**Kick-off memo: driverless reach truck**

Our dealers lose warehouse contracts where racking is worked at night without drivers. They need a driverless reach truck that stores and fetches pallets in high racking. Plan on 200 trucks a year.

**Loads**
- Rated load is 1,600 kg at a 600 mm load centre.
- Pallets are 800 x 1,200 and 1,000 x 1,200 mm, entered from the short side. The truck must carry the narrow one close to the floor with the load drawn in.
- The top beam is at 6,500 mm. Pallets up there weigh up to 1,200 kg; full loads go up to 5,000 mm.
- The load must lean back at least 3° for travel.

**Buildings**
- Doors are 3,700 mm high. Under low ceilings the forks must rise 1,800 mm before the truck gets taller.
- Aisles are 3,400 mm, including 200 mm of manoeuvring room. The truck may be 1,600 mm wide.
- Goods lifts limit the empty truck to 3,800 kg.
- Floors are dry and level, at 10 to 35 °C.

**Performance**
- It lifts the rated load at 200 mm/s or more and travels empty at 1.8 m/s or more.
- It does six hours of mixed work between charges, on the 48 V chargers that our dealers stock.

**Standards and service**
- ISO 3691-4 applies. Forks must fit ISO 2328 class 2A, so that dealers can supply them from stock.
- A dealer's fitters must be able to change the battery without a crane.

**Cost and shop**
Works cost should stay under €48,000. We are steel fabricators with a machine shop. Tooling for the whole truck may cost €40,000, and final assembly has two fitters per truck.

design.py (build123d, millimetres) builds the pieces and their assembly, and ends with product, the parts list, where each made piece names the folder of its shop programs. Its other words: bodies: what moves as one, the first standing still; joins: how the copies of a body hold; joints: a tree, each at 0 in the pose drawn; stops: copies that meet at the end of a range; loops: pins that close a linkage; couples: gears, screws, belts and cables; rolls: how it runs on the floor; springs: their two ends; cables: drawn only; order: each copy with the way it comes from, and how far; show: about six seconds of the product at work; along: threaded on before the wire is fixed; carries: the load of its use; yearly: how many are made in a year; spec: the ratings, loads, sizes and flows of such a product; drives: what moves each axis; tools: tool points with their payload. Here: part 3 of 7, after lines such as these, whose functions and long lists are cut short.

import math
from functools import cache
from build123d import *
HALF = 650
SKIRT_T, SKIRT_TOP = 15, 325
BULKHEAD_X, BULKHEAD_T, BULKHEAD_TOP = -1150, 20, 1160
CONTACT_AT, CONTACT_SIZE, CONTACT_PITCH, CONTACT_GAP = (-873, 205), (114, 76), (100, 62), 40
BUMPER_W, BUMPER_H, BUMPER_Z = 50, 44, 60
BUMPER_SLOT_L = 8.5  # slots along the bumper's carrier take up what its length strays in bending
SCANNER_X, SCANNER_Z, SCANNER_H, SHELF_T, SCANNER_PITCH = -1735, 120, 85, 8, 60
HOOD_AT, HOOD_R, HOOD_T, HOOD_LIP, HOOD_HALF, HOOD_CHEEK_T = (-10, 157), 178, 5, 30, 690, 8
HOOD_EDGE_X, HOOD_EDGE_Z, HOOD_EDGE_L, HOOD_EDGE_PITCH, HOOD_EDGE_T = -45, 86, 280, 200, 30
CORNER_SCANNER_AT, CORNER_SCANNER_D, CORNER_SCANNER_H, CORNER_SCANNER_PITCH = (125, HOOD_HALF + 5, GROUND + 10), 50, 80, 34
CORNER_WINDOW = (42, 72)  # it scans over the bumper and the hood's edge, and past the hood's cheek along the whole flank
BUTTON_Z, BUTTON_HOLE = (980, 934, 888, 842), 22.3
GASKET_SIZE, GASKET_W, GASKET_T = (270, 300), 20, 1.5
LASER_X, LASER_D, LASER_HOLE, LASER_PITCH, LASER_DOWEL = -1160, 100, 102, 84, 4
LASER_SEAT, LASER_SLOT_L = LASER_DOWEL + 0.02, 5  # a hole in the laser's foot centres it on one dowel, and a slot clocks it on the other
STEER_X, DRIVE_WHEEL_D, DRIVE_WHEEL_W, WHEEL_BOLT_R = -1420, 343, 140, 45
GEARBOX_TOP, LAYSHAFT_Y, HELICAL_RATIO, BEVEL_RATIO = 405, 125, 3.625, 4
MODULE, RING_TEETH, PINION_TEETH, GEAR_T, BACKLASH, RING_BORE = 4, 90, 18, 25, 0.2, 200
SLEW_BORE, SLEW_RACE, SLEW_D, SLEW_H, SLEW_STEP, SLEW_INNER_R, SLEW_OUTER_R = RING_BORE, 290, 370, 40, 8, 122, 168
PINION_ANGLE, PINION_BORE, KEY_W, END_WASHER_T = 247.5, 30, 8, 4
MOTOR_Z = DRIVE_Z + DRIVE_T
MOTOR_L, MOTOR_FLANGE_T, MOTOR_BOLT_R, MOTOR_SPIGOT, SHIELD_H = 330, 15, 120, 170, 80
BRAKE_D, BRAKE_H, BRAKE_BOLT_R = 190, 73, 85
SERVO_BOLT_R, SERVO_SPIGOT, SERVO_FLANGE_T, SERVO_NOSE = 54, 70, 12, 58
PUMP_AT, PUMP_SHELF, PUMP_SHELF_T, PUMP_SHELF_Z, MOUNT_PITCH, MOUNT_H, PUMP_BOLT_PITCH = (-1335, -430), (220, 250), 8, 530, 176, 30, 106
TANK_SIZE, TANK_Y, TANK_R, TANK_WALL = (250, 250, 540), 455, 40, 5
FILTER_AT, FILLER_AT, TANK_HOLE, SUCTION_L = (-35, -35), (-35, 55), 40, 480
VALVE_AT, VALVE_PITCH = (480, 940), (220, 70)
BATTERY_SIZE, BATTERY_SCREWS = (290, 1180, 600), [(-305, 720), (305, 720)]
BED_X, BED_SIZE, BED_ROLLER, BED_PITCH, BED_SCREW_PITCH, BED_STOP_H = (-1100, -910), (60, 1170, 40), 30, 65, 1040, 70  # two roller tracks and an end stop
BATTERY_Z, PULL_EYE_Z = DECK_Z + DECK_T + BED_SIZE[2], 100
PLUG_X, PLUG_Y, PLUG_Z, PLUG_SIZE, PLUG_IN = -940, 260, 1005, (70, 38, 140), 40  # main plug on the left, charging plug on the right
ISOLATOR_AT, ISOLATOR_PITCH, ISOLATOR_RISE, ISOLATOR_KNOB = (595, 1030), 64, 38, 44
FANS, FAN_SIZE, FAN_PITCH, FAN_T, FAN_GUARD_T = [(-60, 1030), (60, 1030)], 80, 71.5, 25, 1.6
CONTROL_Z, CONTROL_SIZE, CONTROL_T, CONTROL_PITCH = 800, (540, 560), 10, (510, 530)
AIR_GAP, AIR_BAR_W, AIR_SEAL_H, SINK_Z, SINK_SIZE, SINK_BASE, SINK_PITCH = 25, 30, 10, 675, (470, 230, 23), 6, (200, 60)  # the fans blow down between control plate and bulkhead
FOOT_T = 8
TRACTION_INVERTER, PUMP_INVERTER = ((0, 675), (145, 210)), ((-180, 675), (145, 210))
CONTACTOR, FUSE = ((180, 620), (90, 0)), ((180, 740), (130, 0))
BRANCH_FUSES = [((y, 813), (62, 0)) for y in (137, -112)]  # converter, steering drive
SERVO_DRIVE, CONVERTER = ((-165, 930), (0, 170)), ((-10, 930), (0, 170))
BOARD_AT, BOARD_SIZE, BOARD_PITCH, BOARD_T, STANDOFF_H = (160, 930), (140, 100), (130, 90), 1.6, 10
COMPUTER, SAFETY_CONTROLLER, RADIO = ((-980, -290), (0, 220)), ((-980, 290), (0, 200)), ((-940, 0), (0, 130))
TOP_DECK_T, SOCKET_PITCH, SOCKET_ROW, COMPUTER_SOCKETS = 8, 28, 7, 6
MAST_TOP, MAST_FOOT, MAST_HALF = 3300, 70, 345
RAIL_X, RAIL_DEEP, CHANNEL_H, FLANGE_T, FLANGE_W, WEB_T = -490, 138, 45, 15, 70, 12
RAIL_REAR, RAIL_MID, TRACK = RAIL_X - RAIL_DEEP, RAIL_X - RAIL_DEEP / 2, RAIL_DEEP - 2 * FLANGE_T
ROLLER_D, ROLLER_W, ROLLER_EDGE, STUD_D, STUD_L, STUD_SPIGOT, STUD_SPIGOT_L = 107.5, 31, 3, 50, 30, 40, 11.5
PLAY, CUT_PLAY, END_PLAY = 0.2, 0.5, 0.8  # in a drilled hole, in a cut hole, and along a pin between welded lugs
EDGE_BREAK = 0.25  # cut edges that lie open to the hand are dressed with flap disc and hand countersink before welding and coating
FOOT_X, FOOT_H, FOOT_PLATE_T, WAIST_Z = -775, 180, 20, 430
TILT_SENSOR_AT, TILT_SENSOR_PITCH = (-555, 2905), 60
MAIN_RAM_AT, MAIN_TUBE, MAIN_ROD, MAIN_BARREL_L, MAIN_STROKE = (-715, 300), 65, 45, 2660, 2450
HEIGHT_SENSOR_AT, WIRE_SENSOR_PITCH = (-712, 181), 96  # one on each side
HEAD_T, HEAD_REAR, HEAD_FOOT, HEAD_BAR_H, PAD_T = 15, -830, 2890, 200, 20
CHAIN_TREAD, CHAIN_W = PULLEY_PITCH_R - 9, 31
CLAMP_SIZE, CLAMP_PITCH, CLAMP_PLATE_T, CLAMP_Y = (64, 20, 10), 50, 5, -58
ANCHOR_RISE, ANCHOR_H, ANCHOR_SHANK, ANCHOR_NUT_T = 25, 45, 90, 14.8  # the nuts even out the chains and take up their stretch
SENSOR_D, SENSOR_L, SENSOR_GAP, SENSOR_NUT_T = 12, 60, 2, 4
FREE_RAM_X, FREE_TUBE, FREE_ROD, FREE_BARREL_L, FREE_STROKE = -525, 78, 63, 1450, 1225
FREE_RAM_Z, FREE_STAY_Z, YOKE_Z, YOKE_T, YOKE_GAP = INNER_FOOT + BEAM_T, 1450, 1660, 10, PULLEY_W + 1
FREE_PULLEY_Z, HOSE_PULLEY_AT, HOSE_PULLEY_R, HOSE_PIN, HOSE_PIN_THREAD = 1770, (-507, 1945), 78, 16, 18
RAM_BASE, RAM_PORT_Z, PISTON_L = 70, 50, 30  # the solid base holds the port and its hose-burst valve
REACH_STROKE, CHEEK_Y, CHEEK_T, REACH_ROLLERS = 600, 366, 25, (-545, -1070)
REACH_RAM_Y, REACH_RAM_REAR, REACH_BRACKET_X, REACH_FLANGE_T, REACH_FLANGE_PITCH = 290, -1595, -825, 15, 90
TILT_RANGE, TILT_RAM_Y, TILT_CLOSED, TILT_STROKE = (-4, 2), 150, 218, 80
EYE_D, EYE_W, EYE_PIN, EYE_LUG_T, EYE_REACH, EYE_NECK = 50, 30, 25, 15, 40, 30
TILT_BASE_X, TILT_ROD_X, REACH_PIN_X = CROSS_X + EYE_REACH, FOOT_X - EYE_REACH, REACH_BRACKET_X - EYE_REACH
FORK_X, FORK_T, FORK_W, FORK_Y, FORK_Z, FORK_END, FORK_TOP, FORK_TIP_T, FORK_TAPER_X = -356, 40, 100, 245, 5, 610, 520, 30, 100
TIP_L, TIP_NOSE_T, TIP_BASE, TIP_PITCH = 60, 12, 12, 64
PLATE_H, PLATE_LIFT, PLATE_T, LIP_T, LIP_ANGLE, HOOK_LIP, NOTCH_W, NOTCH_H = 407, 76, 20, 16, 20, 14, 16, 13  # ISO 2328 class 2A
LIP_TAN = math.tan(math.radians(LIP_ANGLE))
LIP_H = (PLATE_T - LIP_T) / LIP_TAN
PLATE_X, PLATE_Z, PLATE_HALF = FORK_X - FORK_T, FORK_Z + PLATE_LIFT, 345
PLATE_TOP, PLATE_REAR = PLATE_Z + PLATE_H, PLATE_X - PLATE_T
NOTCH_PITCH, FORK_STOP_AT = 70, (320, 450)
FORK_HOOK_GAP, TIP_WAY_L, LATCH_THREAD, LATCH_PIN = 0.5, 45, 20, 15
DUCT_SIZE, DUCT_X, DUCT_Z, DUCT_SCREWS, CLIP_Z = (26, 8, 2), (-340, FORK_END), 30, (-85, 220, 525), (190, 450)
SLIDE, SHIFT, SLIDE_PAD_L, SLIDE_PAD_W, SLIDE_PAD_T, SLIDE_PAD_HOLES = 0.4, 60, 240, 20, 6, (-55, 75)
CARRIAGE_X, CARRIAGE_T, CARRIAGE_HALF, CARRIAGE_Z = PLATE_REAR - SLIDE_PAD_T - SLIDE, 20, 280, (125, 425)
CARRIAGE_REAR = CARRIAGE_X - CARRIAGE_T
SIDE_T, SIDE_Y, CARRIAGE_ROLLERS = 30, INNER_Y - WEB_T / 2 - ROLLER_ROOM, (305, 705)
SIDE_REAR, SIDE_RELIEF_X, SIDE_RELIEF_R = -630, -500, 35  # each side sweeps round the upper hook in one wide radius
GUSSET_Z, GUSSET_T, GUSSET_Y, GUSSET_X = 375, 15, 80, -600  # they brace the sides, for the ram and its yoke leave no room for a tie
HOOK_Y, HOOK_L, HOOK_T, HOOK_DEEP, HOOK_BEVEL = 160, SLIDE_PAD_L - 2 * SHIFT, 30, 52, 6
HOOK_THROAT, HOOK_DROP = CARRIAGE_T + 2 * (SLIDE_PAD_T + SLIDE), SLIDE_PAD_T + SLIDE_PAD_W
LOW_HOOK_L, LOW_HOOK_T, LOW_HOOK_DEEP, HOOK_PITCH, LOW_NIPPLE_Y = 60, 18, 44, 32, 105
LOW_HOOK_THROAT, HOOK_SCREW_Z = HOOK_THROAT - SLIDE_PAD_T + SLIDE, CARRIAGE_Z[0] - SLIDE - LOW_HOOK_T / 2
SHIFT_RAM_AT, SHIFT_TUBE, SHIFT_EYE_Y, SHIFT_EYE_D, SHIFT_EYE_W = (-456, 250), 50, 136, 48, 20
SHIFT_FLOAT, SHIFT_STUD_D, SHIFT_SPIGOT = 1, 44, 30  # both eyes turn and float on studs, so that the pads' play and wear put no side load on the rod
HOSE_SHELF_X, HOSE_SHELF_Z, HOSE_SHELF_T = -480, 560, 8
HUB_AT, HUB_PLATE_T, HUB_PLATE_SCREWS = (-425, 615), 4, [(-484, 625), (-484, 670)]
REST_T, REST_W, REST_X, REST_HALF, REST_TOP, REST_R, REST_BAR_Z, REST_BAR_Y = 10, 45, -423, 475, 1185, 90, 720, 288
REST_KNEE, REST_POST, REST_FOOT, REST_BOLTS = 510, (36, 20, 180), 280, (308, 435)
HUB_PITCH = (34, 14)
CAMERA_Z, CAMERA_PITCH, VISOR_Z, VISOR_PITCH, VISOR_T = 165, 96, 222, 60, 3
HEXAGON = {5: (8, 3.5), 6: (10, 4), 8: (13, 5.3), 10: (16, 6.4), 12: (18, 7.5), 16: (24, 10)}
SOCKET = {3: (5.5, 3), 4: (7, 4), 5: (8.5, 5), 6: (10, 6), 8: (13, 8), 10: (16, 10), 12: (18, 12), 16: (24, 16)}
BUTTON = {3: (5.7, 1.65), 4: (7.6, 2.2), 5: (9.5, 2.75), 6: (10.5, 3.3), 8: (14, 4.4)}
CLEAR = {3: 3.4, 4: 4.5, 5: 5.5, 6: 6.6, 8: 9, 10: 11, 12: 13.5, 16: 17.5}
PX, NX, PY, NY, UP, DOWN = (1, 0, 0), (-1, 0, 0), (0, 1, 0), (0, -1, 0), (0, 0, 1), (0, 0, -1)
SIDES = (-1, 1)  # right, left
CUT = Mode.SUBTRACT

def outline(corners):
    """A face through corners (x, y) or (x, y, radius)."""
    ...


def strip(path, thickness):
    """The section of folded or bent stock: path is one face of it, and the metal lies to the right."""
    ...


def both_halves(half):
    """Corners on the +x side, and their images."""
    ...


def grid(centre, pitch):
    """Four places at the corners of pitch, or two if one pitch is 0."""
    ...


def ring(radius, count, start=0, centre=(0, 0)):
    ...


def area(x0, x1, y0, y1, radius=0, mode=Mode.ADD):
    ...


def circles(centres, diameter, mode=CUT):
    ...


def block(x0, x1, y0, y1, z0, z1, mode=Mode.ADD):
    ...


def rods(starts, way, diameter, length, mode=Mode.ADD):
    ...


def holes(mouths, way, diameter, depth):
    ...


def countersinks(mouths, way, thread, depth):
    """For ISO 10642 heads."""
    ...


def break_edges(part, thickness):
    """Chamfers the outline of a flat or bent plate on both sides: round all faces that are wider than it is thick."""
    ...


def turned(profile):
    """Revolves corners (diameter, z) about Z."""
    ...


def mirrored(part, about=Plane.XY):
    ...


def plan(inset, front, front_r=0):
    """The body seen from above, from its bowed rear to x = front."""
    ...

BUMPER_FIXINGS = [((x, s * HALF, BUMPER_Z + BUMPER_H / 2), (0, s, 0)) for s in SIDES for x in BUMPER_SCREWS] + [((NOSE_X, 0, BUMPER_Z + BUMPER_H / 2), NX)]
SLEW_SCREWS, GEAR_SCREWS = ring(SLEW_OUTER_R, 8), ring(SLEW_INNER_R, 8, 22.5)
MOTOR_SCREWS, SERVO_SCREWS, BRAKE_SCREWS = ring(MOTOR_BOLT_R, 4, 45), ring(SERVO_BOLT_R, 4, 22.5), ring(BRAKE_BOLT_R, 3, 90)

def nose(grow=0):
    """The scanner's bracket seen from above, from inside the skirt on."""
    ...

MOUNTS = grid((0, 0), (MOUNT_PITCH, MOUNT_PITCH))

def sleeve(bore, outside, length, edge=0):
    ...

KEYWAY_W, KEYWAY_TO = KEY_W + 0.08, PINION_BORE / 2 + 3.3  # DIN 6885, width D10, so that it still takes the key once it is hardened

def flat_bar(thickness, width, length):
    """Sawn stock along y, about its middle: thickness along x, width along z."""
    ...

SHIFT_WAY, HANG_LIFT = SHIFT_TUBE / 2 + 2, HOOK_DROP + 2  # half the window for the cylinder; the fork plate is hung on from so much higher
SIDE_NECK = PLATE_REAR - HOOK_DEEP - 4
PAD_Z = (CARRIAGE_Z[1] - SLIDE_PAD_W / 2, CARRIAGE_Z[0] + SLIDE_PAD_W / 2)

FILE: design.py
def make_carriage_plate(dressed=True):
    with BuildPart() as plate:
        with BuildSketch():
            area(-CARRIAGE_HALF, CARRIAGE_HALF, *CARRIAGE_Z)
            near, far, low, high = SHIFT_EYE_D / 2 - 2 - SHIFT_EYE_Y, SHIFT_EYE_Y + SHIFT + SHIFT_WAY, SHIFT_RAM_AT[1] - SHIFT_WAY, SHIFT_RAM_AT[1] + SHIFT_WAY
            left, right = SIDE_Y - SIDE_T, SHIFT_EYE_Y - SHIFT_WAY
            add(outline([(near, low, 6), (far, low, 20), (far, high, 20), (left, high), (left, high + HANG_LIFT, 20), (right, high + HANG_LIFT, 20), (right, high, 6), (near, high, 6)]), mode=CUT)
            circles([(-SHIFT_EYE_Y, SHIFT_RAM_AT[1])], SHIFT_SPIGOT + CUT_PLAY)
            circles([(s * (HOOK_Y + u), z) for s in SIDES for u in SLIDE_PAD_HOLES for z in PAD_Z], 6)
        extrude(amount=CARRIAGE_T)
        holes([(s * (HOOK_Y - u), CARRIAGE_Z[1], CARRIAGE_T / 2) for s in SIDES for u in SLIDE_PAD_HOLES], NY, 6, 14)
        if dressed:
            break_edges(plate.part, CARRIAGE_T)
    return plate.part


def make_carriage_side():
    low, high = CARRIAGE_Z[0] + LOW_HOOK_T + 6, CARRIAGE_Z[1] - SLIDE_PAD_W - 6
    top, eye = CARRIAGE_ROLLERS[1] + 50, SHIFT_RAM_AT[0] - SHIFT_EYE_W
    with BuildPart() as side:
        with BuildSketch():
            notch = [(CARRIAGE_REAR, SHIFT_RAM_AT[1] - SHIFT_WAY), *((eye, SHIFT_RAM_AT[1] + s * SHIFT_WAY, 12) for s in SIDES), (CARRIAGE_REAR, SHIFT_RAM_AT[1] + SHIFT_WAY)]  # for the rod's eye
            neck = [(CARRIAGE_REAR, high), (SIDE_RELIEF_X, high, SIDE_RELIEF_R), (SIDE_NECK, HOSE_SHELF_Z - 30, 100), (SIDE_NECK, top, 30)]
            tail = [(HEIGHT_SENSOR_AT[0] - 6, top), (HEIGHT_SENSOR_AT[0] - 6, top - 20), (SIDE_REAR, top - 55, 20)]  # takes a height sensor's wire, and meets the stop
            add(outline([(CARRIAGE_REAR, low), *notch, *neck, *tail, (SIDE_REAR, CARRIAGE_ROLLERS[0] - 55, 30), (RAIL_X + 8, FREE_RAM_Z + 4, 20), (RAIL_X + 8, low)]))
            circles([(RAIL_MID, z) for z in CARRIAGE_ROLLERS], STUD_SPIGOT + CUT_PLAY)
        extrude(amount=SIDE_T)
        holes([(x, z, SIDE_T) for x, z in HUB_PLATE_SCREWS], DOWN, 6, 20)
    return side.part


def make_carriage_gusset():
    """Its corner is cut off to clear the seam between side and plate."""
    side = SIDE_Y - SIDE_T
    with BuildPart() as gusset:
        with BuildSketch():
            add(outline([(CARRIAGE_REAR, GUSSET_Y), (CARRIAGE_REAR, side - 12), (CARRIAGE_REAR - 12, side), (GUSSET_X, side), (GUSSET_X, side - 12), (CARRIAGE_REAR - 12, GUSSET_Y)]))
        extrude(amount=GUSSET_T)
    return gusset.part


def make_hose_shelf():
    """Reaches in from the right carriage side, and carries the last hose clamp."""
    with BuildPart() as shelf:
        with BuildSketch():
            root, tip = SIDE_T - SIDE_Y, CLAMP_Y + CLAMP_SIZE[0] / 2
            add(outline([(root, -25), (tip, -CLAMP_SIZE[1] / 2, 3), (tip, CLAMP_SIZE[1] / 2, 3), (root, CLAMP_SIZE[1] / 2)]))
            circles(grid((CLAMP_Y, 0), (CLAMP_PITCH, 0)), 5)
        extrude(amount=HOSE_SHELF_T)
    return shelf.part


def make_sensor_hub_plate():
    with BuildPart() as plate:
        with BuildSketch():
            area(HUB_PLATE_SCREWS[0][0] - 13, HUB_AT[0] + 37, HUB_AT[1] - 30, HUB_PLATE_SCREWS[1][1] + 20, 10)
            circles([*HUB_PLATE_SCREWS, HUB_AT], CLEAR[6])
            with Locations(*grid(HUB_AT, (HUB_PITCH[0], 0))):
                SlotCenterToCenter(2 * HUB_PITCH[1], HUB_PITCH[1], 90, mode=CUT)
        extrude(amount=HUB_PLATE_T)
    return plate.part


def make_fork_plate(lips=True, dressed=True):
    """Its upper and lower edges are bevelled behind, to the lips on which the forks' hooks seat."""
    with BuildPart() as plate:
        with BuildSketch():
            area(-PLATE_HALF, PLATE_HALF, PLATE_Z, PLATE_TOP)
            for k in range(-4, 6):  # notches for the fork latches
                y = (k - 0.5) * NOTCH_PITCH
                area(y - NOTCH_W / 2, y + NOTCH_W / 2, PLATE_TOP - NOTCH_H, PLATE_TOP + NOTCH_H, 2, CUT)
            circles([(SHIFT_EYE_Y, SHIFT_RAM_AT[1])], SHIFT_SPIGOT + CUT_PLAY)
            circles([(s * FORK_STOP_AT[0], FORK_STOP_AT[1]) for s in SIDES], 12)
            circles([*grid((0, CAMERA_Z), (CAMERA_PITCH, 0)), *grid((0, VISOR_Z), (VISOR_PITCH, 0))], 5)
            circles([p for s in SIDES for p in grid((s * HOOK_Y, HOOK_SCREW_Z), (HOOK_PITCH, 0))], 8)
            circles([(s * LOW_NIPPLE_Y, PAD_Z[1]) for s in SIDES], 6)  # grease for the lower pads
            circles([(0, PLATE_Z + 24)], 20)  # the sensors' leads
        extrude(amount=PLATE_T)
        if lips:
            with BuildSketch(Plane.YZ):
                for edge, inward in ((PLATE_Z, 1), (PLATE_TOP, -1)):
                    add(outline([(edge, 0), (edge + inward * LIP_H, 0), (edge, PLATE_T - LIP_T)]))
            extrude(amount=PLATE_HALF, both=True, mode=CUT)
        if dressed:
            front = plate.faces().sort_by(Axis.Z)[-1].edges()  # with the mouths of its holes
            rim = [edge for axis in (Axis.X, Axis.Y) for end in (0, -1) for edge in plate.edges().group_by(axis)[end]]
            sloping = plate.edges().filter_by(GeomType.LINE).filter_by(Plane.XY, reverse=True).filter_by(Axis.Z, reverse=True)
            chamfer([*front, *rim, *sloping], EDGE_BREAK)
    return plate.part


def hook(length, thickness, deep, throat, drop, bevel=0):
    """The corner of its seat on the fork plate is the origin; it reaches round the carriage plate."""
    root = [(-bevel, 0), (0, bevel)] if bevel else [(0, 0)]
    with BuildPart() as part:
        with BuildSketch():
            add(outline([*root, (0, thickness), (-deep, thickness), (-deep, -drop), (-throat, -drop), (-throat, 0)]))
        extrude(amount=length / 2, both=True)
    return part.part


NIPPLE_X = SLIDE + SLIDE_PAD_T / 2 - HOOK_THROAT  # over the gap between the top pad and the rear one


def make_upper_hook():
    """Welded all round. The seam under it fills the bevel and has a 5 mm fillet, for which the pads leave the corner free."""
    with BuildPart() as part:
        add(hook(HOOK_L, HOOK_T, HOOK_DEEP, HOOK_THROAT, HOOK_DROP, HOOK_BEVEL))
        holes([(NIPPLE_X, HOOK_T, 0)], NY, 6, HOOK_T)
    return part.part


def make_lower_hook():
    with BuildPart() as part:
        add(hook(LOW_HOOK_L, LOW_HOOK_T, LOW_HOOK_DEEP, LOW_HOOK_THROAT, LOW_HOOK_T))
        holes([(0, LOW_HOOK_T / 2, s * HOOK_PITCH / 2) for s in SIDES], NX, CLEAR[8], LOW_HOOK_DEEP)
    return part.part


def make_backrest_post():
    with BuildPart() as post:
        block(-REST_POST[0], 0, -REST_POST[1] / 2, REST_POST[1] / 2, 0, REST_POST[2])
        holes([(REST_BOLT_X - PLATE_X, -REST_POST[1] / 2, z - REST_FOOT) for z in REST_BOLTS], PY, 10, REST_POST[1])
    return post.part

REST_Y = PLATE_HALF + REST_POST[1] + REST_T
REST_BOLT_X = PLATE_X - 11
REST_HALF_PATH = [(REST_Y, REST_FOOT), (REST_Y, REST_KNEE, 40 - REST_T / 2), (REST_HALF, REST_KNEE + REST_HALF - REST_Y, 40 + REST_T / 2), (REST_HALF, REST_TOP, REST_R)]


def make_backrest_hoop():
    with BuildPart() as hoop:
        extrude(strip(both_halves(REST_HALF_PATH)[::-1], REST_T), REST_W)
        for s in SIDES:
            holes([(s * REST_Y, z, REST_BOLT_X - REST_X) for z in REST_BOLTS], (-s, 0, 0), CLEAR[10], REST_T)
    return hoop.part


def make_backrest_rail():
    return flat_bar(REST_T, REST_W, 2 * (REST_HALF - REST_T))


def make_backrest_bar():
    return flat_bar(REST_T, REST_W - 10, REST_TOP - REST_T - REST_BAR_Z - REST_T / 2)


FORK_FACE = FORK_Z + FORK_T
TIP_SCREW_Z = FORK_FACE - TIP_NOSE_T - 9
LATCH_X = PLATE_X - LIP_T / 2
CLIP_X = FORK_X - FORK_T / 2
FORK_BACK, TIP_WAY_X = PLATE_REAR - 21, FORK_END - TIP_WAY_L + 7


@cache
def make_fork_left():
    """A forged fork arm with both its hooks, for a carriage to ISO 2328 class 2A; z = 0 is its middle."""
    lip, back, under = PLATE_X - LIP_T - FORK_HOOK_GAP, FORK_BACK, PLATE_Z - FORK_HOOK_GAP
    toe = lip - HOOK_LIP * LIP_TAN
    with BuildPart() as fork:
        with BuildSketch():
            blade = [(PLATE_X, FORK_Z, 45), (FORK_TAPER_X, FORK_Z), (FORK_END, FORK_FACE - FORK_TIP_T), (FORK_END, FORK_FACE), (FORK_X, FORK_FACE, 18)]
            upper = [(FORK_X, FORK_TOP, 5), (back, FORK_TOP, 5), (back, PLATE_TOP - HOOK_LIP), (toe, PLATE_TOP - HOOK_LIP), (lip, PLATE_TOP), (PLATE_X, PLATE_TOP)]
            lower = [(PLATE_X, under), (lip, under), (toe, under + HOOK_LIP), (back, under + HOOK_LIP, 3), (back, under - 24, 5), (PLATE_X, under - 24)]
            add(outline([*blade, *upper, *lower]))
            circles([(PLATE_X - 1, PLATE_TOP - 1), (lip + 1, PLATE_TOP - 1)], 6)  # clear the edges of the fork plate
        extrude(amount=FORK_W / 2, both=True)
        holes([(LATCH_X, FORK_TOP, 0)], NY, LATCH_THREAD, FORK_TOP - PLATE_TOP)
        holes([(FORK_END, TIP_SCREW_Z, s * TIP_PITCH / 2) for s in SIDES], NX, 8, 24)
        holes([*((x, DUCT_Z, FORK_W / 2) for x in DUCT_SCREWS), *((CLIP_X, z, FORK_W / 2) for z in CLIP_Z)], DOWN, 6, 18)
        holes([(FORK_END, TIP_SCREW_Z + 2, 0)], NX, 14, TIP_WAY_L)  # the tip sensor's lead leaves its back, and comes out in the duct
        holes([(TIP_WAY_X, TIP_SCREW_Z + 2, FORK_W / 2)], DOWN, 10, FORK_W / 2)
    return fork.part


def make_fork_right():
    return mirrored(make_fork_left())


def make_fork_tip():
    """z = 0 is the blade's top; the sensor sits in the shelter of the nose."""
    with BuildPart() as tip:
        with BuildSketch():
            add(outline([(0, -FORK_W / 2), (TIP_BASE + 10, -FORK_W / 2, 25), (TIP_L, -FORK_W / 4, 25), (TIP_L, FORK_W / 4, 25), (TIP_BASE + 10, FORK_W / 2, 25), (0, FORK_W / 2)]))
        extrude(amount=-FORK_TIP_T)
        block(TIP_BASE, TIP_L, -FORK_W, FORK_W, -FORK_TIP_T, -TIP_NOSE_T, CUT)
        holes([(0, s * TIP_PITCH / 2, TIP_SCREW_Z - FORK_FACE) for s in SIDES], PX, CLEAR[8], TIP_BASE)
        holes([(0, 0, TIP_SCREW_Z - FORK_FACE)], PX, 12, TIP_BASE)
    return tip.part


def make_cable_duct():
    width, height, wall = DUCT_SIZE
    with BuildPart() as duct:
        section = outline(both_halves([(width / 2, 0), (width / 2, height), (width / 2 - wall, height), (width / 2 - wall, wall)]))
        extrude(Plane.YZ.offset(DUCT_X[0]) * section, DUCT_X[1] - DUCT_X[0], dir=PX)
        holes([(x, 0, 0) for x in DUCT_SCREWS], UP, CLEAR[6], wall)
    return duct.part


def make_camera_visor():
    """Drawn in the truck's x and z from its screws."""
    with BuildPart() as visor:
        extrude(strip([(VISOR_T, 9), (VISOR_T, -14, VISOR_T), (38, -36)], VISOR_T), 68, both=True)
        holes([(0, 0, s * VISOR_PITCH / 2) for s in SIDES], PX, CLEAR[5], VISOR_T)
    return visor.part


# Bought screws: the origin is the bearing face, the shank points to -z


def shank(thread, length):
    turned([(0, 0), (thread, 0), (thread, 0.1 * thread - length), (0.8 * thread, -length), (0, -length)])


def hexagon(flats, z, height, mode=Mode.ADD):
    with BuildSketch(Plane.XY.offset(z)) as section:
        RegularPolygon(flats / 2, 6, major_radius=False)
    extrude(section.sketch, height, mode=mode)


@cache
def hex_bolt(thread, length):
    with BuildPart() as bolt:
        shank(thread, length)
        hexagon(HEXAGON[thread][0], 0, HEXAGON[thread][1])
    return bolt.part


@cache
def cap_screw(thread, length):
    head, height = SOCKET[thread]
    with BuildPart() as screw:
        shank(thread, length)
        rods([(0, 0, 0)], UP, head, height)
        hexagon(0.8 * thread, height, -height / 2, CUT)
    return screw.part


@cache
def button_screw(thread, length):
    head, height = BUTTON[thread]
    with BuildPart() as screw:
        shank(thread, length)
        turned([(0, 0), (head, 0), (head, 0.2 * height), (0.8 * head, 0.7 * height), (0.5 * head, height), (0, height)])
        hexagon(0.6 * thread, height, -height / 2, CUT)
    return screw.part


@cache
def sunk_screw(thread, length):
    with BuildPart() as screw:
        shank(thread, length)
        turned([(0, 0), (2.24 * thread, 0), (thread, -0.62 * thread), (0, -0.62 * thread)])
        hexagon(0.6 * thread, 0, -0.35 * thread, CUT)
    return screw.part


@cache
def hex_nut(thread, flats, height, insert=0):
    """insert is the height of a locking nut's nylon ring."""
    with BuildPart() as nut:
        hexagon(flats, 0, height)
        if insert:
            rods([(0, 0, height)], UP, 0.9 * flats, insert)
        holes([(0, 0, 0)], UP, thread, height + insert)
    return nut.part


def make_shoulder_screw():
    with BuildPart() as screw:
        turned([(0, -HOSE_PIN_THREAD), (12, -HOSE_PIN_THREAD), (12, 0), (HOSE_PIN, 0), (HOSE_PIN, 40), (24, 40), (24, 51), (0, 51)])
        hexagon(8, 51, -6, CUT)
    return screw.part


def make_standoff():
    with BuildPart() as post:
        hexagon(5.5, 0, STANDOFF_H)
        shank(3, 6)
        holes([(0, 0, STANDOFF_H)], DOWN, 3, 7)
    return post.part


# Bought cylinders, drawn along z from the base


def ram_barrel(tube, rod, length, stroke):
    """Its port looks toward -y."""
    bore, top = tube - 9, RAM_BASE + PISTON_L + stroke
    with BuildPart() as barrel:
        turned([(16, 0), (tube, 0), (tube, length, 1), (rod + 0.1, length), (rod + 0.1, top), (bore, top), (bore, RAM_BASE), (0, RAM_BASE), (0, 30), (16, 30)])
        holes([(0, -tube / 2, RAM_PORT_Z)], PY, 26, 4)  # spot face
        holes([(0, -tube / 2, RAM_PORT_Z)], PY, 16.7, tube / 2)  # G3/8
    return barrel.part


def ram_rod(tube, rod, length):
    with BuildPart() as plunger:
        turned([(0, RAM_BASE), (tube - 9.1, RAM_BASE), (tube - 9.1, RAM_BASE + PISTON_L), (rod, RAM_BASE + PISTON_L), (rod, length), (16, length), (16, length - 30), (0, length - 30)])
    return plunger.part


MAIN_RAM_Z = MAST_FOOT + FOOT_PLATE_T
MAIN_ROD_L, FREE_ROD_L = HEAD_FOOT - MAIN_RAM_Z, YOKE_Z - FREE_RAM_Z


def make_main_barrel():
    return ram_barrel(MAIN_TUBE, MAIN_ROD, MAIN_BARREL_L, MAIN_STROKE)


def make_main_rod():
    return ram_rod(MAIN_TUBE, MAIN_ROD, MAIN_ROD_L)


def make_free_barrel():
    return ram_barrel(FREE_TUBE, FREE_ROD, FREE_BARREL_L, FREE_STROKE)


def make_free_rod():
    return ram_rod(FREE_TUBE, FREE_ROD, FREE_ROD_L)


def eye(z, way):
    """With its pin along y, and a neck toward way."""
    rods([(0, -EYE_W / 2, z)], PY, EYE_D, EYE_W)
    block(-20, 20, -EYE_W / 2, EYE_W / 2, z, z + way * EYE_NECK)
    holes([(0, -EYE_W / 2, z)], PY, EYE_PIN + PLAY, EYE_W)


def tube(start, floor, ceiling, end, outside=60, bore=50, rod=30):
    turned([(0, start), (outside, start), (outside, end), (rod + 0.1, end), (rod + 0.1, ceiling), (bore, ceiling), (bore, floor), (0, floor)])


def piston(start, length, end, bore=50, rod=30):
    turned([(0, start), (bore - 0.1, start), (bore - 0.1, start + length), (rod, start + length), (rod, end), (0, end)])


TILT_LENGTH, TILT_PORTS, REACH_PORTS = TILT_ROD_X - TILT_BASE_X, [(67, s * 14, 140) for s in SIDES], (25, 80)
REACH_LENGTH, REACH_SEAT = REACH_PIN_X - REACH_RAM_REAR, BULKHEAD_X - REACH_RAM_REAR
REACH_SCREWS = grid((0, 0), (REACH_FLANGE_PITCH, REACH_FLANGE_PITCH))


def make_tilt_barrel():
    with BuildPart() as barrel:
        tube(EYE_NECK, EYE_NECK + 12, EYE_NECK + 32 + TILT_STROKE, TILT_CLOSED - EYE_REACH)
        eye(0, 1)
        block(26, 52, -26, 26, EYE_NECK + 6, TILT_CLOSED - EYE_REACH - 6)  # its load-holding valves: a burst hose can't let the mast fall
        for x, y, z in TILT_PORTS:  # elbows, which look to the rear
            block(52, x + 11, y - 11, y + 11, z + 8, z + 30)
            rods([(x, y, z)], UP, 18, 8)
    return barrel.part


def make_tilt_rod():
    with BuildPart() as rod:
        piston(EYE_NECK + 12 + TILT_LENGTH - TILT_CLOSED, 20, TILT_LENGTH - EYE_NECK)
        eye(TILT_LENGTH, -1)
    return rod.part


def make_reach_barrel():
    front = REACH_LENGTH - EYE_REACH - 2
    with BuildPart() as barrel:
        block(-60, 60, -60, 60, REACH_SEAT, REACH_SEAT + REACH_FLANGE_T)
        holes([(0, 0, REACH_SEAT)], UP, 60, REACH_FLANGE_T)
        tube(0, 15, 15 + PISTON_L + REACH_STROKE, front)
        rods([(40, 0, 80)], UP, 12, front - 110)  # feed pipe to the rod side
        rods([(26, 0, z) for z in (*REACH_PORTS, front - 30)], PX, 22, 22)
        holes([(x, y, REACH_SEAT) for x, y in REACH_SCREWS], UP, CLEAR[12], REACH_FLANGE_T)
    return barrel.part


def make_reach_rod():
    with BuildPart() as rod:
        piston(15, PISTON_L, REACH_LENGTH - EYE_NECK)
        eye(REACH_LENGTH, -1)
    return rod.part


SHIFT_LENGTH, SHIFT_FLOOR, SHIFT_PISTON, SHIFT_GLAND = 2 * SHIFT_EYE_Y, SHIFT_EYE_D / 2 + 8, 16, 18  # from eye to eye at mid-stroke
SHIFT_PORTS, SHIFT_PORT_AT = (40, 82), (-11, -SHIFT_TUBE / 2 - 14)


def shift_eye(z, way):
    """With its stud along x, and a neck toward way."""
    rods([(-SHIFT_EYE_W / 2, 0, z)], PX, SHIFT_EYE_D, SHIFT_EYE_W)
    block(-SHIFT_EYE_W / 2, SHIFT_EYE_W / 2, -14, 14, z, z + way * (SHIFT_EYE_D / 2 + 1))
    holes([(-SHIFT_EYE_W / 2, 0, z)], PX, EYE_PIN + PLAY, SHIFT_EYE_W)


def make_shift_barrel():
    ceiling = SHIFT_FLOOR + SHIFT_PISTON + 2 * SHIFT
    with BuildPart() as barrel:
        rods([(*SHIFT_PORT_AT, z) for z in SHIFT_PORTS], PY, 20, 28)
        holes([(0, 0, 0)], UP, SHIFT_TUBE - 2, SHIFT_LENGTH)
        tube(SHIFT_EYE_D / 2 + 1, SHIFT_FLOOR, ceiling, ceiling + SHIFT_GLAND, SHIFT_TUBE, 40, 20)
        shift_eye(0, 1)
    return barrel.part


def make_shift_rod():
    with BuildPart() as rod:
        piston(SHIFT_FLOOR + SHIFT, SHIFT_PISTON, SHIFT_LENGTH - SHIFT_EYE_D / 2 - 1, 40, 20)
        shift_eye(SHIFT_LENGTH, -1)
    return rod.part


def make_chain_anchor():
    with BuildPart() as anchor:
        block(-12, 12, -CHAIN_W / 2, CHAIN_W / 2, 0, ANCHOR_H)
        shank(16, ANCHOR_SHANK)
        for y in (-6.6, 6.6):  # slots for the chain's leaves
            block(-12, 12, y - 3.5, y + 3.5, 20, ANCHOR_H, CUT)
    return anchor.part


# Bought drive: the steering axis is z, the floor z = 0

DRIVE_AXLE_Z = DRIVE_WHEEL_D / 2
CHAMBER_Z = (352, 378)
INPUT_R = LAYSHAFT_Y / (1 + HELICAL_RATIO)
CROWN_R, CROWN_Y = 84, LAYSHAFT_Y - 84 / BEVEL_RATIO
WHEEL_BOLTS = [(x, DRIVE_AXLE_Z + z) for x, z in ring(WHEEL_BOLT_R, 5, 90)]
WHEEL_SEAT, WHEEL_DISC = 30, 20


def make_gearbox_housing():
    with BuildPart() as housing:
        with BuildSketch(Plane.XY.offset(DRIVE_WHEEL_D + 3)):
            Circle(140)
            circles([(0, LAYSHAFT_Y)], 216, Mode.ADD)
        extrude(amount=GEARBOX_TOP - DRIVE_WHEEL_D - 3)
        with BuildSketch(Plane.XZ.offset(-DRIVE_WHEEL_W / 2 - 6)):
            circles([(0, DRIVE_AXLE_Z)], 204, Mode.ADD)
            area(-102, 102, DRIVE_AXLE_Z, DRIVE_WHEEL_D + 3)
        extrude(amount=-100)
        rods([(0, WHEEL_SEAT + 22, DRIVE_AXLE_Z)], PY, 130, 30)
        top = GEARBOX_TOP + GEAR_T + 15  # its spigot centres the ring gear and the slewing bearing
        turned([(MOTOR_SPIGOT, GEARBOX_TOP), (RING_BORE - 0.02, GEARBOX_TOP), (RING_BORE - 0.02, top - 1), (RING_BORE - 2, top), (MOTOR_SPIGOT, top)])
        holes([(0, LAYSHAFT_Y, CHAMBER_Z[0])], UP, 200, CHAMBER_Z[1] - CHAMBER_Z[0])
        holes([(0, 0, CHAMBER_Z[0])], UP, 2 * INPUT_R + 0.2, GEARBOX_TOP)
        holes([(0, LAYSHAFT_Y, DRIVE_AXLE_Z + 60)], UP, 44.1, CHAMBER_Z[0] - DRIVE_AXLE_Z - 60)
        holes([(0, CROWN_Y - 16.1, DRIVE_AXLE_Z)], PY, 2 * CROWN_R + 6, 16.2)
        holes([(0, WHEEL_SEAT, DRIVE_AXLE_Z)], PY, 60.1, 130)
        holes([(x, y, GEARBOX_TOP) for x, y in GEAR_SCREWS], DOWN, 12, 24)
    return housing.part


def make_gearbox_input():
    with BuildPart() as pinion:
        rods([(0, 0, CHAMBER_Z[0] + 0.1)], UP, 2 * INPUT_R, GEARBOX_TOP - CHAMBER_Z[0] - 0.1)
        hexagon(24, GEARBOX_TOP, -35, CUT)  # for the motor's spline
    return pinion.part


def make_gearbox_layshaft():
    with BuildPart() as shaft:
        wheel, foot = 2 * (LAYSHAFT_Y - INPUT_R) - 1, DRIVE_AXLE_Z + 60.1
        turned([(0, foot), (2 * (LAYSHAFT_Y - CROWN_Y) - 1, foot), (2 * (LAYSHAFT_Y - CROWN_Y) - 1, DRIVE_AXLE_Z + CROWN_R + 6), (44, DRIVE_AXLE_Z + CROWN_R + 8),
                (44, CHAMBER_Z[0] + 0.1), (wheel, CHAMBER_Z[0] + 0.1), (wheel, CHAMBER_Z[1] - 0.1), (0, CHAMBER_Z[1] - 0.1)])
    return shaft.part


def make_gearbox_output():
    with BuildPart() as shaft:
        rods([(0, WHEEL_SEAT, DRIVE_AXLE_Z)], PY, 120, 20)
        rods([(0, WHEEL_SEAT - 12, DRIVE_AXLE_Z)], PY, 60, 138)
        rods([(0, CROWN_Y - 16, DRIVE_AXLE_Z)], PY, 2 * CROWN_R, 16)
        holes([(x, WHEEL_SEAT, z) for x, z in WHEEL_BOLTS], PY, 12, 20)
    return shaft.part


def make_drive_wheel():
    half, disc = DRIVE_WHEEL_W / 2, WHEEL_SEAT - WHEEL_DISC
    with BuildPart() as wheel:
        turned([(60.1, disc), (220, disc, 10), (240, -half), (DRIVE_WHEEL_D, -half, 10), (DRIVE_WHEEL_D, half, 10), (240, half), (220, WHEEL_SEAT, 10), (60.1, WHEEL_SEAT)])
        holes([(x, DRIVE_AXLE_Z - z, disc) for x, z in WHEEL_BOLTS], UP, CLEAR[12], WHEEL_DISC)
    return wheel.part


SLEW_Z = GEARBOX_TOP + GEAR_T


def make_slew_inner():
    with BuildPart() as inner:
        turned([(SLEW_BORE, 0), (SLEW_RACE, 0), (SLEW_RACE, 16), (SLEW_RACE + 12, 16), (SLEW_RACE + 12, 28), (SLEW_RACE, 28), (SLEW_RACE, SLEW_H), (SLEW_BORE, SLEW_H)])
        holes(GEAR_SCREWS, UP, CLEAR[12], SLEW_H)
        holes([(x, y, SLEW_H) for x, y in GEAR_SCREWS], DOWN, 20, 13)
    return inner.part


def make_slew_outer():
    race, top = SLEW_RACE + 0.1, SLEW_H + SLEW_STEP
    with BuildPart() as outer:
        turned([(race, SLEW_STEP), (SLEW_D, SLEW_STEP), (SLEW_D, top - 0.5), (SLEW_D - 1, top), (race, top), (race, 28.05), (race + 12, 28.05), (race + 12, 15.95), (race, 15.95)])
        holes([(x, y, top) for x, y in SLEW_SCREWS], DOWN, 12, 28)
    return outer.part


def motor_frame():
    """Lower shield, stator and tie rods of both large motors, above their flanges."""
    rods([(0, 0, MOTOR_FLANGE_T)], UP, 214, 45)
    rods([(0, 0, MOTOR_FLANGE_T)], UP, 200, MOTOR_L - SHIELD_H - MOTOR_FLANGE_T)
    rods([(x, y, MOTOR_FLANGE_T) for x, y in ring(108, 4)], UP, 8, MOTOR_L - SHIELD_H - MOTOR_FLANGE_T)


def make_traction_motor():
    with BuildPart() as motor:
        rods([(0, 0, 0)], UP, 270, MOTOR_FLANGE_T)
        rods([(0, 0, 0)], DOWN, MOTOR_SPIGOT, 10)
        motor_frame()
        holes([(0, 0, 70)], UP, 121, MOTOR_L)
        holes([(0, 0, -10)], UP, 35.1, 80)
        holes(MOTOR_SCREWS, UP, CLEAR[12], MOTOR_FLANGE_T)
    return motor.part


def end_shield(braked):
    with BuildPart() as shield:
        rods([(0, 0, 0)], UP, 214, SHIELD_H)
        chamfer(shield.edges().sort_by(Axis.Z)[-1], 4)
        rods(ring(106, 4), UP, 22, 14)
        with Locations((0, 0, 42)), PolarLocations(107, 20, 9):
            Box(20, 14, 42, mode=CUT)
        block(-45, 45, 95, 125, 20, 62)  # terminal board
        rods([(x, 125, 41) for x in (-28, 0, 28)], PY, 12, 12)
        if braked:
            holes([(0, 0, 0)], UP, 35.1, SHIELD_H)
            holes([(x, y, SHIELD_H) for x, y in BRAKE_SCREWS], DOWN, 8, 22)
    return shield.part


def make_traction_shield():
    return end_shield(True)


def make_pump_shield():
    return end_shield(False)


def make_traction_rotor():
    with BuildPart() as rotor:
        low, core = GEARBOX_TOP - MOTOR_Z, MOTOR_L - SHIELD_H - 0.1
        turned([(0, low), (35, low), (35, 70.1), (120, 70.1), (120, core), (35, core), (35, MOTOR_L), (0, MOTOR_L)])
        hexagon(24, low, -30)
        hexagon(24, MOTOR_L, 20)
    return rotor.part


def make_brake_body():
    with BuildPart() as body:
        turned([(154, 0), (BRAKE_D, 0), (BRAKE_D, BRAKE_H, 3), (60, BRAKE_H), (60, 12.2), (154, 12.2)])
        holes(BRAKE_SCREWS, UP, CLEAR[8], BRAKE_H)
    return body.part


def make_brake_disc():
    with BuildPart() as disc:
        turned([(0, 0.1), (152, 0.1), (152, 12.1), (48, 12.1), (48, 30), (0, 30)])
        hexagon(24, 0, 30, CUT)
    return disc.part


SERVO_NOSE_Z = GEARBOX_TOP + GEAR_T + 3 - MOTOR_Z


def make_servo_case():
    """The gearhead's nose carries its output bearing down to the pinion."""
    neck = PINION_BORE + 5.1
    with BuildPart() as case:
        turned([(neck, SERVO_NOSE_Z), (SERVO_NOSE, SERVO_NOSE_Z), (SERVO_NOSE, -12), (SERVO_SPIGOT - 1, -12), (SERVO_SPIGOT, -11.5), (SERVO_SPIGOT, 0), (126, 0), (126, SERVO_FLANGE_T),
                (92, SERVO_FLANGE_T), (92, 280), (70, 280), (70, 320, 5), (0, 320), (0, 60.1), (50.2, 60.1), (50.2, 19.9), (neck, 19.9)])
        holes(SERVO_SCREWS, UP, CLEAR[8], SERVO_FLANGE_T)
        rods([(44, 0, z) for z in (215, 255)], PX, 22, 18)  # power and encoder sockets
    return case.part


def make_servo_shaft():
    low, neck = GEARBOX_TOP - MOTOR_Z, PINION_BORE + 5
    with BuildPart() as shaft:
        turned([(10, low + 0.5), (PINION_BORE, low + 0.5), (PINION_BORE, low + GEAR_T), (neck, low + GEAR_T), (neck, 20), (50, 20), (50, 60), (0, 60), (0, low + 24), (10, low + 24)])
        block(PINION_BORE / 2 - 4, KEYWAY_TO - 0.3, 0.02 - KEY_W / 2, KEY_W / 2 - 0.02, low + 2, low + GEAR_T - 2)  # its key, h9
    return shaft.part


# Bought hydraulics

PUMP_SCREWS, PUMP_PORT = grid((0, 0), (PUMP_BOLT_PITCH, 0)), (35, 65, -85)
FILTER_PORTS, FILTER_PORT_Z, FILTER_REACH = (-20, 20), 26, 52  # suction, return


def make_pump_motor():
    with BuildPart() as motor:
        with BuildSketch():
            RectangleRounded(MOUNT_PITCH + 36, MOUNT_PITCH + 36, 18)
            circles(MOUNTS, CLEAR[8])
        extrude(amount=MOTOR_FLANGE_T)
        motor_frame()
        holes(PUMP_SCREWS, UP, 10, 25)
    return motor.part


def make_gear_pump():
    with BuildPart() as pump:
        with BuildSketch():
            SlotOverall(PUMP_BOLT_PITCH + 26, 60)
            RectangleRounded(84, 100, 15)
            circles(PUMP_SCREWS, CLEAR[10])
        extrude(amount=-15)
        with BuildSketch():
            RectangleRounded(84, 100, 15)
        extrude(amount=-130)
        rods([(0, -80, PUMP_PORT[2])], PY, 40, 160)  # port flanges with elbows
        rods([(0, s * PUMP_PORT[1], PUMP_PORT[2]) for s in SIDES], PX, 26, PUMP_PORT[0])
    return pump.part


def make_rubber_mount():
    with BuildPart() as mount:
        rods([(0, 0, 0)], UP, 40, MOUNT_H)
        shank(8, 10)
        holes([(0, 0, MOUNT_H)], DOWN, 8, 12)
    return mount.part


TANK_BARB = [(TANK_HOLE - 2, -TANK_WALL - 6), (TANK_HOLE + 1, -TANK_WALL - 1), (TANK_HOLE + 1, -TANK_WALL), (TANK_HOLE, -TANK_WALL), (TANK_HOLE, 0)]


def make_return_filter():
    with BuildPart() as head:
        turned([(0, -SUCTION_L), (TANK_HOLE - 2, -SUCTION_L), *TANK_BARB, (84, 0), (84, 8), (74, 8), (74, 44), (84, 44), (84, 58, 6), (0, 58)])
        rods([(x, -20, FILTER_PORT_Z) for x in FILTER_PORTS], NY, 28, FILTER_REACH - 20)
    return head.part


def make_filler_cap():
    with BuildPart() as cap:
        turned([(0, -30), (TANK_HOLE - 2, -30), *TANK_BARB, (60, 0), (60, 34, 6), (0, 34)])
    return cap.part


def unit_foot(size, pitch, thread=6):
    """The base of a bought unit, with its screw holes."""
    with BuildSketch() as foot:
        RectangleRounded(*size, 5)
        circles(grid((0, 0), pitch), CLEAR[thread])
    extrude(foot.sketch, FOOT_T)


VALVE_SECTIONS = (-72, -36, 0, 36, 72)


def make_valve_bank():
    with BuildPart() as bank:
        unit_foot((VALVE_PITCH[0] + 24, 100), VALVE_PITCH, 8)
        block(-95, 95, -40, 40, FOOT_T, 85)
        rods([(x, 40, 45) for x in VALVE_SECTIONS], PY, 32, 55)  # solenoids
        rods([(x, y, 85) for x in VALVE_SECTIONS for y in (-20, 20)], UP, 22, 12)  # ports
    return bank.part


# Bought electrics: each stands on z = 0


def make_battery():
    (length, width, height), (wide, high, _) = BATTERY_SIZE, PLUG_SIZE
    x, z = PLUG_X - BULKHEAD_X, PLUG_Z - BATTERY_Z
    with BuildPart() as battery:
        block(0, length, -width / 2, width / 2, 0, height)
        block(20, length - 20, 20 - width / 2, width / 2 - 20, height - 6, height, CUT)  # lid
        for s in SIDES:  # the sockets look outward, where a hand has room to pull the plugs
            block(x - wide / 2 - 8, x + wide / 2 + 8, s * (PLUG_Y - 60), s * (PLUG_Y + PLUG_IN), height - 6, z + high / 2 + 6)
            block(x - wide / 2, x + wide / 2, s * PLUG_Y, s * (PLUG_Y + PLUG_IN), z - high / 2, z + high / 2, CUT)
        holes([(0, y, up - BATTERY_Z) for y, up in BATTERY_SCREWS], PX, 12, 25)
        holes([(length / 2, -width / 2, PULL_EYE_Z)], PY, 12, 25)
    return battery.part


def make_battery_plug():
    wide, high, long = PLUG_SIZE
    with BuildPart() as plug:
        block(-wide / 2, wide / 2, -high / 2 - 0.02, high / 2 + 0.02, 0, long)  # its sprung contacts hold it in the socket
        block(-wide / 2 - 12, wide / 2 + 12, -high / 2, high / 2, long - 30, long - 18)  # grip
    return plug.part


def make_roller_track():
    wide, long, high = BED_SIZE
    with BuildPart() as track:
        block(-wide / 2, wide / 2, -long / 2, long / 2, 0, high - 6)
        block(4 - wide / 2, wide / 2 - 4, -long / 2, long / 2, 4, high, CUT)
        with GridLocations(0, BED_PITCH, 1, long // BED_PITCH):
            rods([(6 - wide / 2, 0, high - BED_ROLLER / 2)], PX, BED_ROLLER, wide - 12)
            rods([(-wide / 2, 0, high - BED_ROLLER / 2)], PX, 10, wide)
        holes(grid((0, 0), (0, BED_SCREW_PITCH)), UP, CLEAR[8], 4)
    return track.part


def make_eye_bolt():
    with BuildPart() as bolt:
        shank(12, 20.5)
        rods([(0, 0, 0)], UP, 30, 10)
        with Locations((0, 0, 26)):
            Torus(21, 6, rotation=(90, 0, 0))
    return bolt.part


ISOLATOR_REACH = HALF - ISOLATOR_AT[0]


def make_isolator():
    """Its posts look toward -x, its knob toward +x."""
    with BuildPart() as isolator:
        unit_foot((60, ISOLATOR_PITCH + 16), (0, ISOLATOR_PITCH))
        block(-30, 30, -25, 25, FOOT_T, 2 * ISOLATOR_RISE - FOOT_T)
        rods([(-30, 0, ISOLATOR_RISE + s * 17) for s in SIDES], NX, 14, 14)
        rods([(30, 0, ISOLATOR_RISE)], PX, ISOLATOR_KNOB, ISOLATOR_REACH - 28)
        block(ISOLATOR_REACH + 2, ISOLATOR_REACH + 18, -20, 20, ISOLATOR_RISE - 5, ISOLATOR_RISE + 5)
    return isolator.part


def make_heat_sink():
    wide, long, high = SINK_SIZE
    with BuildPart() as sink:
        block(-wide / 2, wide / 2, -long / 2, long / 2, 0, SINK_BASE)
        with Locations(*[(x, 0, high / 2) for x in range(5 - wide // 2, wide // 2, 10) if abs(x) != SINK_PITCH[0] / 2]):
            Box(2, long, high)
        holes(grid((0, 0), SINK_PITCH), UP, CLEAR[6], SINK_BASE)
    return sink.part


def make_air_seal():
    """Closes the air's way at the top."""
    return flat_bar(AIR_GAP, AIR_SEAL_H, CONTROL_PITCH[0] - AIR_BAR_W)


INVERTER_POSTS = (-56, -28, 0, 28, 56)  # B+, B-, U, V, W


def make_inverter():
    pitch = TRACTION_INVERTER[1]
    with BuildPart() as inverter:
        unit_foot((pitch[0] + 20, pitch[1] + 20), pitch)
        block(-75, 75, -92, 92, FOOT_T, 62)
        rods([(x, 55, 62) for x in INVERTER_POSTS], UP, 18, 14)
        block(-30, 30, -80, -55, 62, 74)  # signal plug
    return inverter.part


def make_contactor():
    with BuildPart() as contactor:
        unit_foot((CONTACTOR[1][0] + 18, 60), CONTACTOR[1])
        rods([(0, 0, FOOT_T)], UP, 66, 62)
        rods([(s * 17, 0, 70) for s in SIDES], UP, 14, 14)
    return contactor.part


def make_fuse_holder():
    with BuildPart() as holder:
        unit_foot((FUSE[1][0] + 18, 44), FUSE[1])
        block(-48, 48, -18, 18, FOOT_T, 36)
        rods([(s * 31, 0, 36) for s in SIDES], UP, 14, 14)
    return holder.part


def make_branch_fuse():
    pitch = BRANCH_FUSES[0][1]
    with BuildPart() as holder:
        unit_foot((pitch[0] + 18, 26), pitch)
        block(-22, 22, -11, 11, FOOT_T, 26)
        rods([(s * 12, 0, 26) for s in SIDES], UP, 8, 10)
    return holder.part


def make_key_relay():
    with BuildPart() as relay:
        add(make_branch_fuse())
        block(-8, 8, 11, 15, FOOT_T + 4, FOOT_T + 14)  # the coil's plug
    return relay.part


def socket_places(pitch, sockets):
    """In rows, from the unit's -y end."""
    row = min(sockets, SOCKET_ROW)
    return [((k % row - (row - 1) / 2) * SOCKET_PITCH, (k // row + 1) * SOCKET_PITCH - pitch[1] / 2) for k in range(sockets)]


def boxed_unit(size, pitch, height, fins=0, sockets=3):
    """A case between two screws, with a socket on its lid for each lead."""
    with BuildPart() as unit:
        unit_foot((size, pitch[1] + 18), pitch)
        block(-size / 2, size / 2, 12 - pitch[1] / 2, pitch[1] / 2 - 12, FOOT_T, height)
        for k in range(fins):
            x = (k - (fins - 1) / 2) * size / (fins + 1)
            block(x - 3, x + 3, 45 - pitch[1] / 2, pitch[1] / 2, height - 12, height, CUT)
        rods([(x, y, height) for x, y in socket_places(pitch, sockets)], UP, 18, 12)
    return unit.part


def make_servo_drive():
    return boxed_unit(110, SERVO_DRIVE[1], 55, sockets=4)


def make_converter():
    return boxed_unit(140, CONVERTER[1], 55, fins=10, sockets=5)


def make_computer():
    return boxed_unit(170, COMPUTER[1], 70, fins=12, sockets=COMPUTER_SOCKETS)


def make_safety_controller():
    return boxed_unit(200, SAFETY_CONTROLLER[1], 70, sockets=2 * SOCKET_ROW)


def make_radio():
    return boxed_unit(90, RADIO[1], 45)


def make_fan():
    with BuildPart() as fan:
        with BuildSketch():
            RectangleRounded(FAN_SIZE, FAN_SIZE, 4)
            Circle(FAN_SIZE / 2 - 2, mode=CUT)
            Circle(16)
            with PolarLocations(26, 7):
                Rectangle(26, 8, rotation=20)
            circles(grid((0, 0), (FAN_PITCH, FAN_PITCH)), CLEAR[4])
        extrude(amount=FAN_T)
    return fan.part


def make_fan_guard():
    eyes = grid((0, 0), (FAN_PITCH, FAN_PITCH))
    with BuildPart() as guard:
        with BuildSketch():
            for radius in range(FAN_SIZE // 2 - 2, 10, -8):
                Circle(radius)
                Circle(radius - FAN_GUARD_T, mode=CUT)
            for angle in (45, 135):
                Rectangle(FAN_PITCH * math.sqrt(2), 2 * FAN_GUARD_T, rotation=angle)
            circles(eyes, 9, Mode.ADD)
            circles(eyes, CLEAR[4])
        extrude(amount=FAN_GUARD_T)
    return guard.part


def make_wire_sensor():
    with BuildPart() as sensor:
        unit_foot((56, WIRE_SENSOR_PITCH + 16), (0, WIRE_SENSOR_PITCH))
        rods([(0, -34, 42)], PY, 70, 68)
    return sensor.part


def make_tilt_sensor():
    with BuildPart() as sensor:
        with BuildSketch():
            RectangleRounded(TILT_SENSOR_PITCH + 20, 42, 3)
            circles(grid((0, 0), (TILT_SENSOR_PITCH, 0)), CLEAR[5])
        extrude(amount=14)
    return sensor.part


def make_laser_base():
    with BuildPart() as base:
        turned([(0, 0), (LASER_D, 0), (LASER_D, FOOT_T), (72, FOOT_T), (72, 25), (0, 25)])
        rods([(0, 0, 0)], DOWN, 20, 30)  # plug
        holes(ring(LASER_PITCH / 2, 3), UP, CLEAR[6], FOOT_T)
        holes([(0, -LASER_PITCH / 2)], UP, LASER_SEAT, FOOT_T)
        with BuildSketch():
            with Locations((0, LASER_PITCH / 2)):
                SlotOverall(LASER_SLOT_L, LASER_SEAT, 90)
        extrude(amount=FOOT_T, mode=CUT)
    return base.part


def make_laser_window():
    with BuildPart() as window:
        turned([(0, 25), (60, 25), (56, 65), (0, 65)])
    return window.part


def make_laser_cap():
    with BuildPart() as cap:
        turned([(0, 65), (66, 65), (66, 81, 5), (0, 81)])
    return cap.part


def make_dowel():
    with BuildPart() as dowel:
        turned([(0, 0), (LASER_DOWEL - 0.4, 0), (LASER_DOWEL, 0.6), (LASER_DOWEL, 9.4), (LASER_DOWEL - 0.4, 10), (0, 10)])
    return dowel.part


def make_safety_scanner():
    with BuildPart() as scanner:
        turned([(0, 0), (100, 0), (100, 38), (72, 38), (88, SCANNER_H - 10), (88, SCANNER_H - 3), (0, SCANNER_H - 3)])
        holes(grid((0, 0), (0, SCANNER_PITCH)), UP, 6, 14)
    return scanner.part

def make_corner_scanner():
    """The window is the waist between base and cap."""
    (sill, lintel), wide = CORNER_WINDOW, CORNER_SCANNER_D
    with BuildPart() as scanner:
        turned([(0, 0), (wide, 0), (wide, sill, 2), (wide - 8, sill), (wide - 4, lintel), (wide - 2, lintel), (wide - 2, CORNER_SCANNER_H, 3), (0, CORNER_SCANNER_H)])
        holes(grid((0, 0), (CORNER_SCANNER_PITCH, 0)), UP, 4, 11)
    return scanner.part


def make_inductive_sensor():
    """It looks toward -z."""
    with BuildPart() as sensor:
        rods([(0, 0, 0)], UP, SENSOR_D, SENSOR_L)
    return sensor.part


def make_tip_sensor():
    with BuildPart() as sensor:
        rods([(0, 0, 0)], UP, 12, TIP_BASE + 26)
    return sensor.part


def make_camera():
    with BuildPart() as camera:
        with BuildSketch():
            RectangleRounded(CAMERA_PITCH + 16, 36, 5)
            circles(grid((0, 0), (CAMERA_PITCH, 0)), CLEAR[5])
        extrude(amount=24)
        holes([(x, 0, 24) for x in (-22, 0, 22)], DOWN, 14, 2)
    return camera.part


def make_bumper():
    """It runs round the scanner's foot, so that it is the first thing to touch everywhere."""
    with BuildPart() as bumper:
        with BuildSketch(Plane.XY.offset(BUMPER_Z)) as edge:
            add(plan(-BUMPER_W, HOOD_AT[0] - HOOD_R - 2))
            add(nose(BUMPER_W))
            fillet(edge.vertices().filter_by(lambda v: 130 < abs(v.Y) < 200), BUMPER_W)
        extrude(amount=BUMPER_H)
        fillet(bumper.edges().filter_by(lambda e: abs((e @ 0).Z - (e @ 1).Z) < 1 and e.center().X < HOOD_AT[0] - HOOD_R - 3), BUMPER_H / 2 - 3)
        extrude(plan(0, 0), SKIRT_TOP, mode=CUT)
        extrude(nose(), SKIRT_TOP, mode=CUT)
        for point, way in BUMPER_FIXINGS:
            with BuildSketch(Plane(Vector(point) - Vector(way), x_dir=UP, z_dir=way)):
                SlotOverall(BUMPER_SLOT_L, CLEAR[6], 90)
            extrude(amount=BUMPER_W, mode=CUT)
            holes([Vector(point) + Vector(way) * FOOT_T], way, 13, BUMPER_W)
    return bumper.part


def make_hood_edge():
    with BuildPart() as edge:
        extrude(Plane.YZ * outline([(-15, 0), (15, 0), (15, HOOD_EDGE_T, 12), (-15, HOOD_EDGE_T, 12)]), HOOD_EDGE_L / 2, both=True)
        holes(grid((0, 0), (HOOD_EDGE_PITCH, 0)), UP, CLEAR[5], HOOD_EDGE_T)
        holes([(x, y, 4) for x, y in grid((0, 0), (HOOD_EDGE_PITCH, 0))], UP, 11, HOOD_EDGE_T)
    return edge.part


def make_contact_block():
    with BuildPart() as part:
        with BuildSketch():
            RectangleRounded(*CONTACT_SIZE, 4)
            circles(grid((0, 0), CONTACT_PITCH), CLEAR[5])
        extrude(amount=3)
        with BuildSketch():
            RectangleRounded(CONTACT_PITCH[0] - 18, CONTACT_PITCH[1] - 10, 8)
        extrude(amount=-40)
        block(-36, 36, -21, 21, -10, 3, CUT)
        holes(grid((0, 0), (CONTACT_GAP, 0)), DOWN, 10, 40)
    return part.part


def make_contact_pad():
    with BuildPart() as pad:
        block(-8, 8, -16, 16, -10, -5)
        rods([(0, 0, -10)], DOWN, 10, 38)  # terminal stud
    return pad.part


def actuator(head):
    """A control for a 22 mm panel hole; head is its outline in front of the panel."""
    with BuildPart() as part:
        turned([(0, -18), (22, -18), (22, 0), *head])
    return part.part


def make_stop_button():
    return actuator([(29, 0), (29, 11), (19, 11), (19, 20), (40, 20), (40, 38, 9), (0, 38)])


def make_push_button():
    return actuator([(29, 0), (29, 10, 1), (23, 10), (23, 8), (0, 8)])


def make_selector():
    with BuildPart() as part:
        add(actuator([(29, 0), (29, 11, 1), (0, 11)]))
        block(-3, 3, -13, 13, 11, 25)
    return part.part


def make_switch_block():
    with BuildPart() as part:
        rods([(0, 0, 0)], DOWN, 29, 8)
        block(-15, 15, -19, 19, -8, -44)
        holes([(0, 0, 0)], DOWN, 22, 18)
    return part.part


def make_legend_plate():
    return sleeve(BUTTON_HOLE, 54, 1)


def make_sounder():
    with BuildPart() as sounder:
        turned([(0, 30), (88, 30), (88, 0), (80, 0), (80, 3), (0, 3)])
    return sounder.part


def make_pod_gasket():
    with BuildPart() as gasket:
        with BuildSketch():
            RectangleRounded(*GASKET_SIZE, 2 * GASKET_W)
            offset(amount=-GASKET_W, mode=CUT)
        extrude(amount=GASKET_T)
    return gasket.part


def make_lamp():
    with BuildPart() as lamp:
        turned([(0, -25), (10, -25), (10, -15), (12, -15), (12, 0), (15, 0), (13, 3), (0, 3)])
    return lamp.part


def make_slide_pad():
    with BuildPart() as pad:
        block(-SLIDE_PAD_L / 2, SLIDE_PAD_L / 2, -SLIDE_PAD_W / 2, SLIDE_PAD_W / 2, 0, SLIDE_PAD_T)
        countersinks([(u, 0, SLIDE_PAD_T - 1) for u in SLIDE_PAD_HOLES], DOWN, 6, SLIDE_PAD_T)  # the heads lie 1 below the face
        holes([(u, 0, SLIDE_PAD_T) for u in SLIDE_PAD_HOLES], DOWN, 2.24 * 6, 1)
    return pad.part
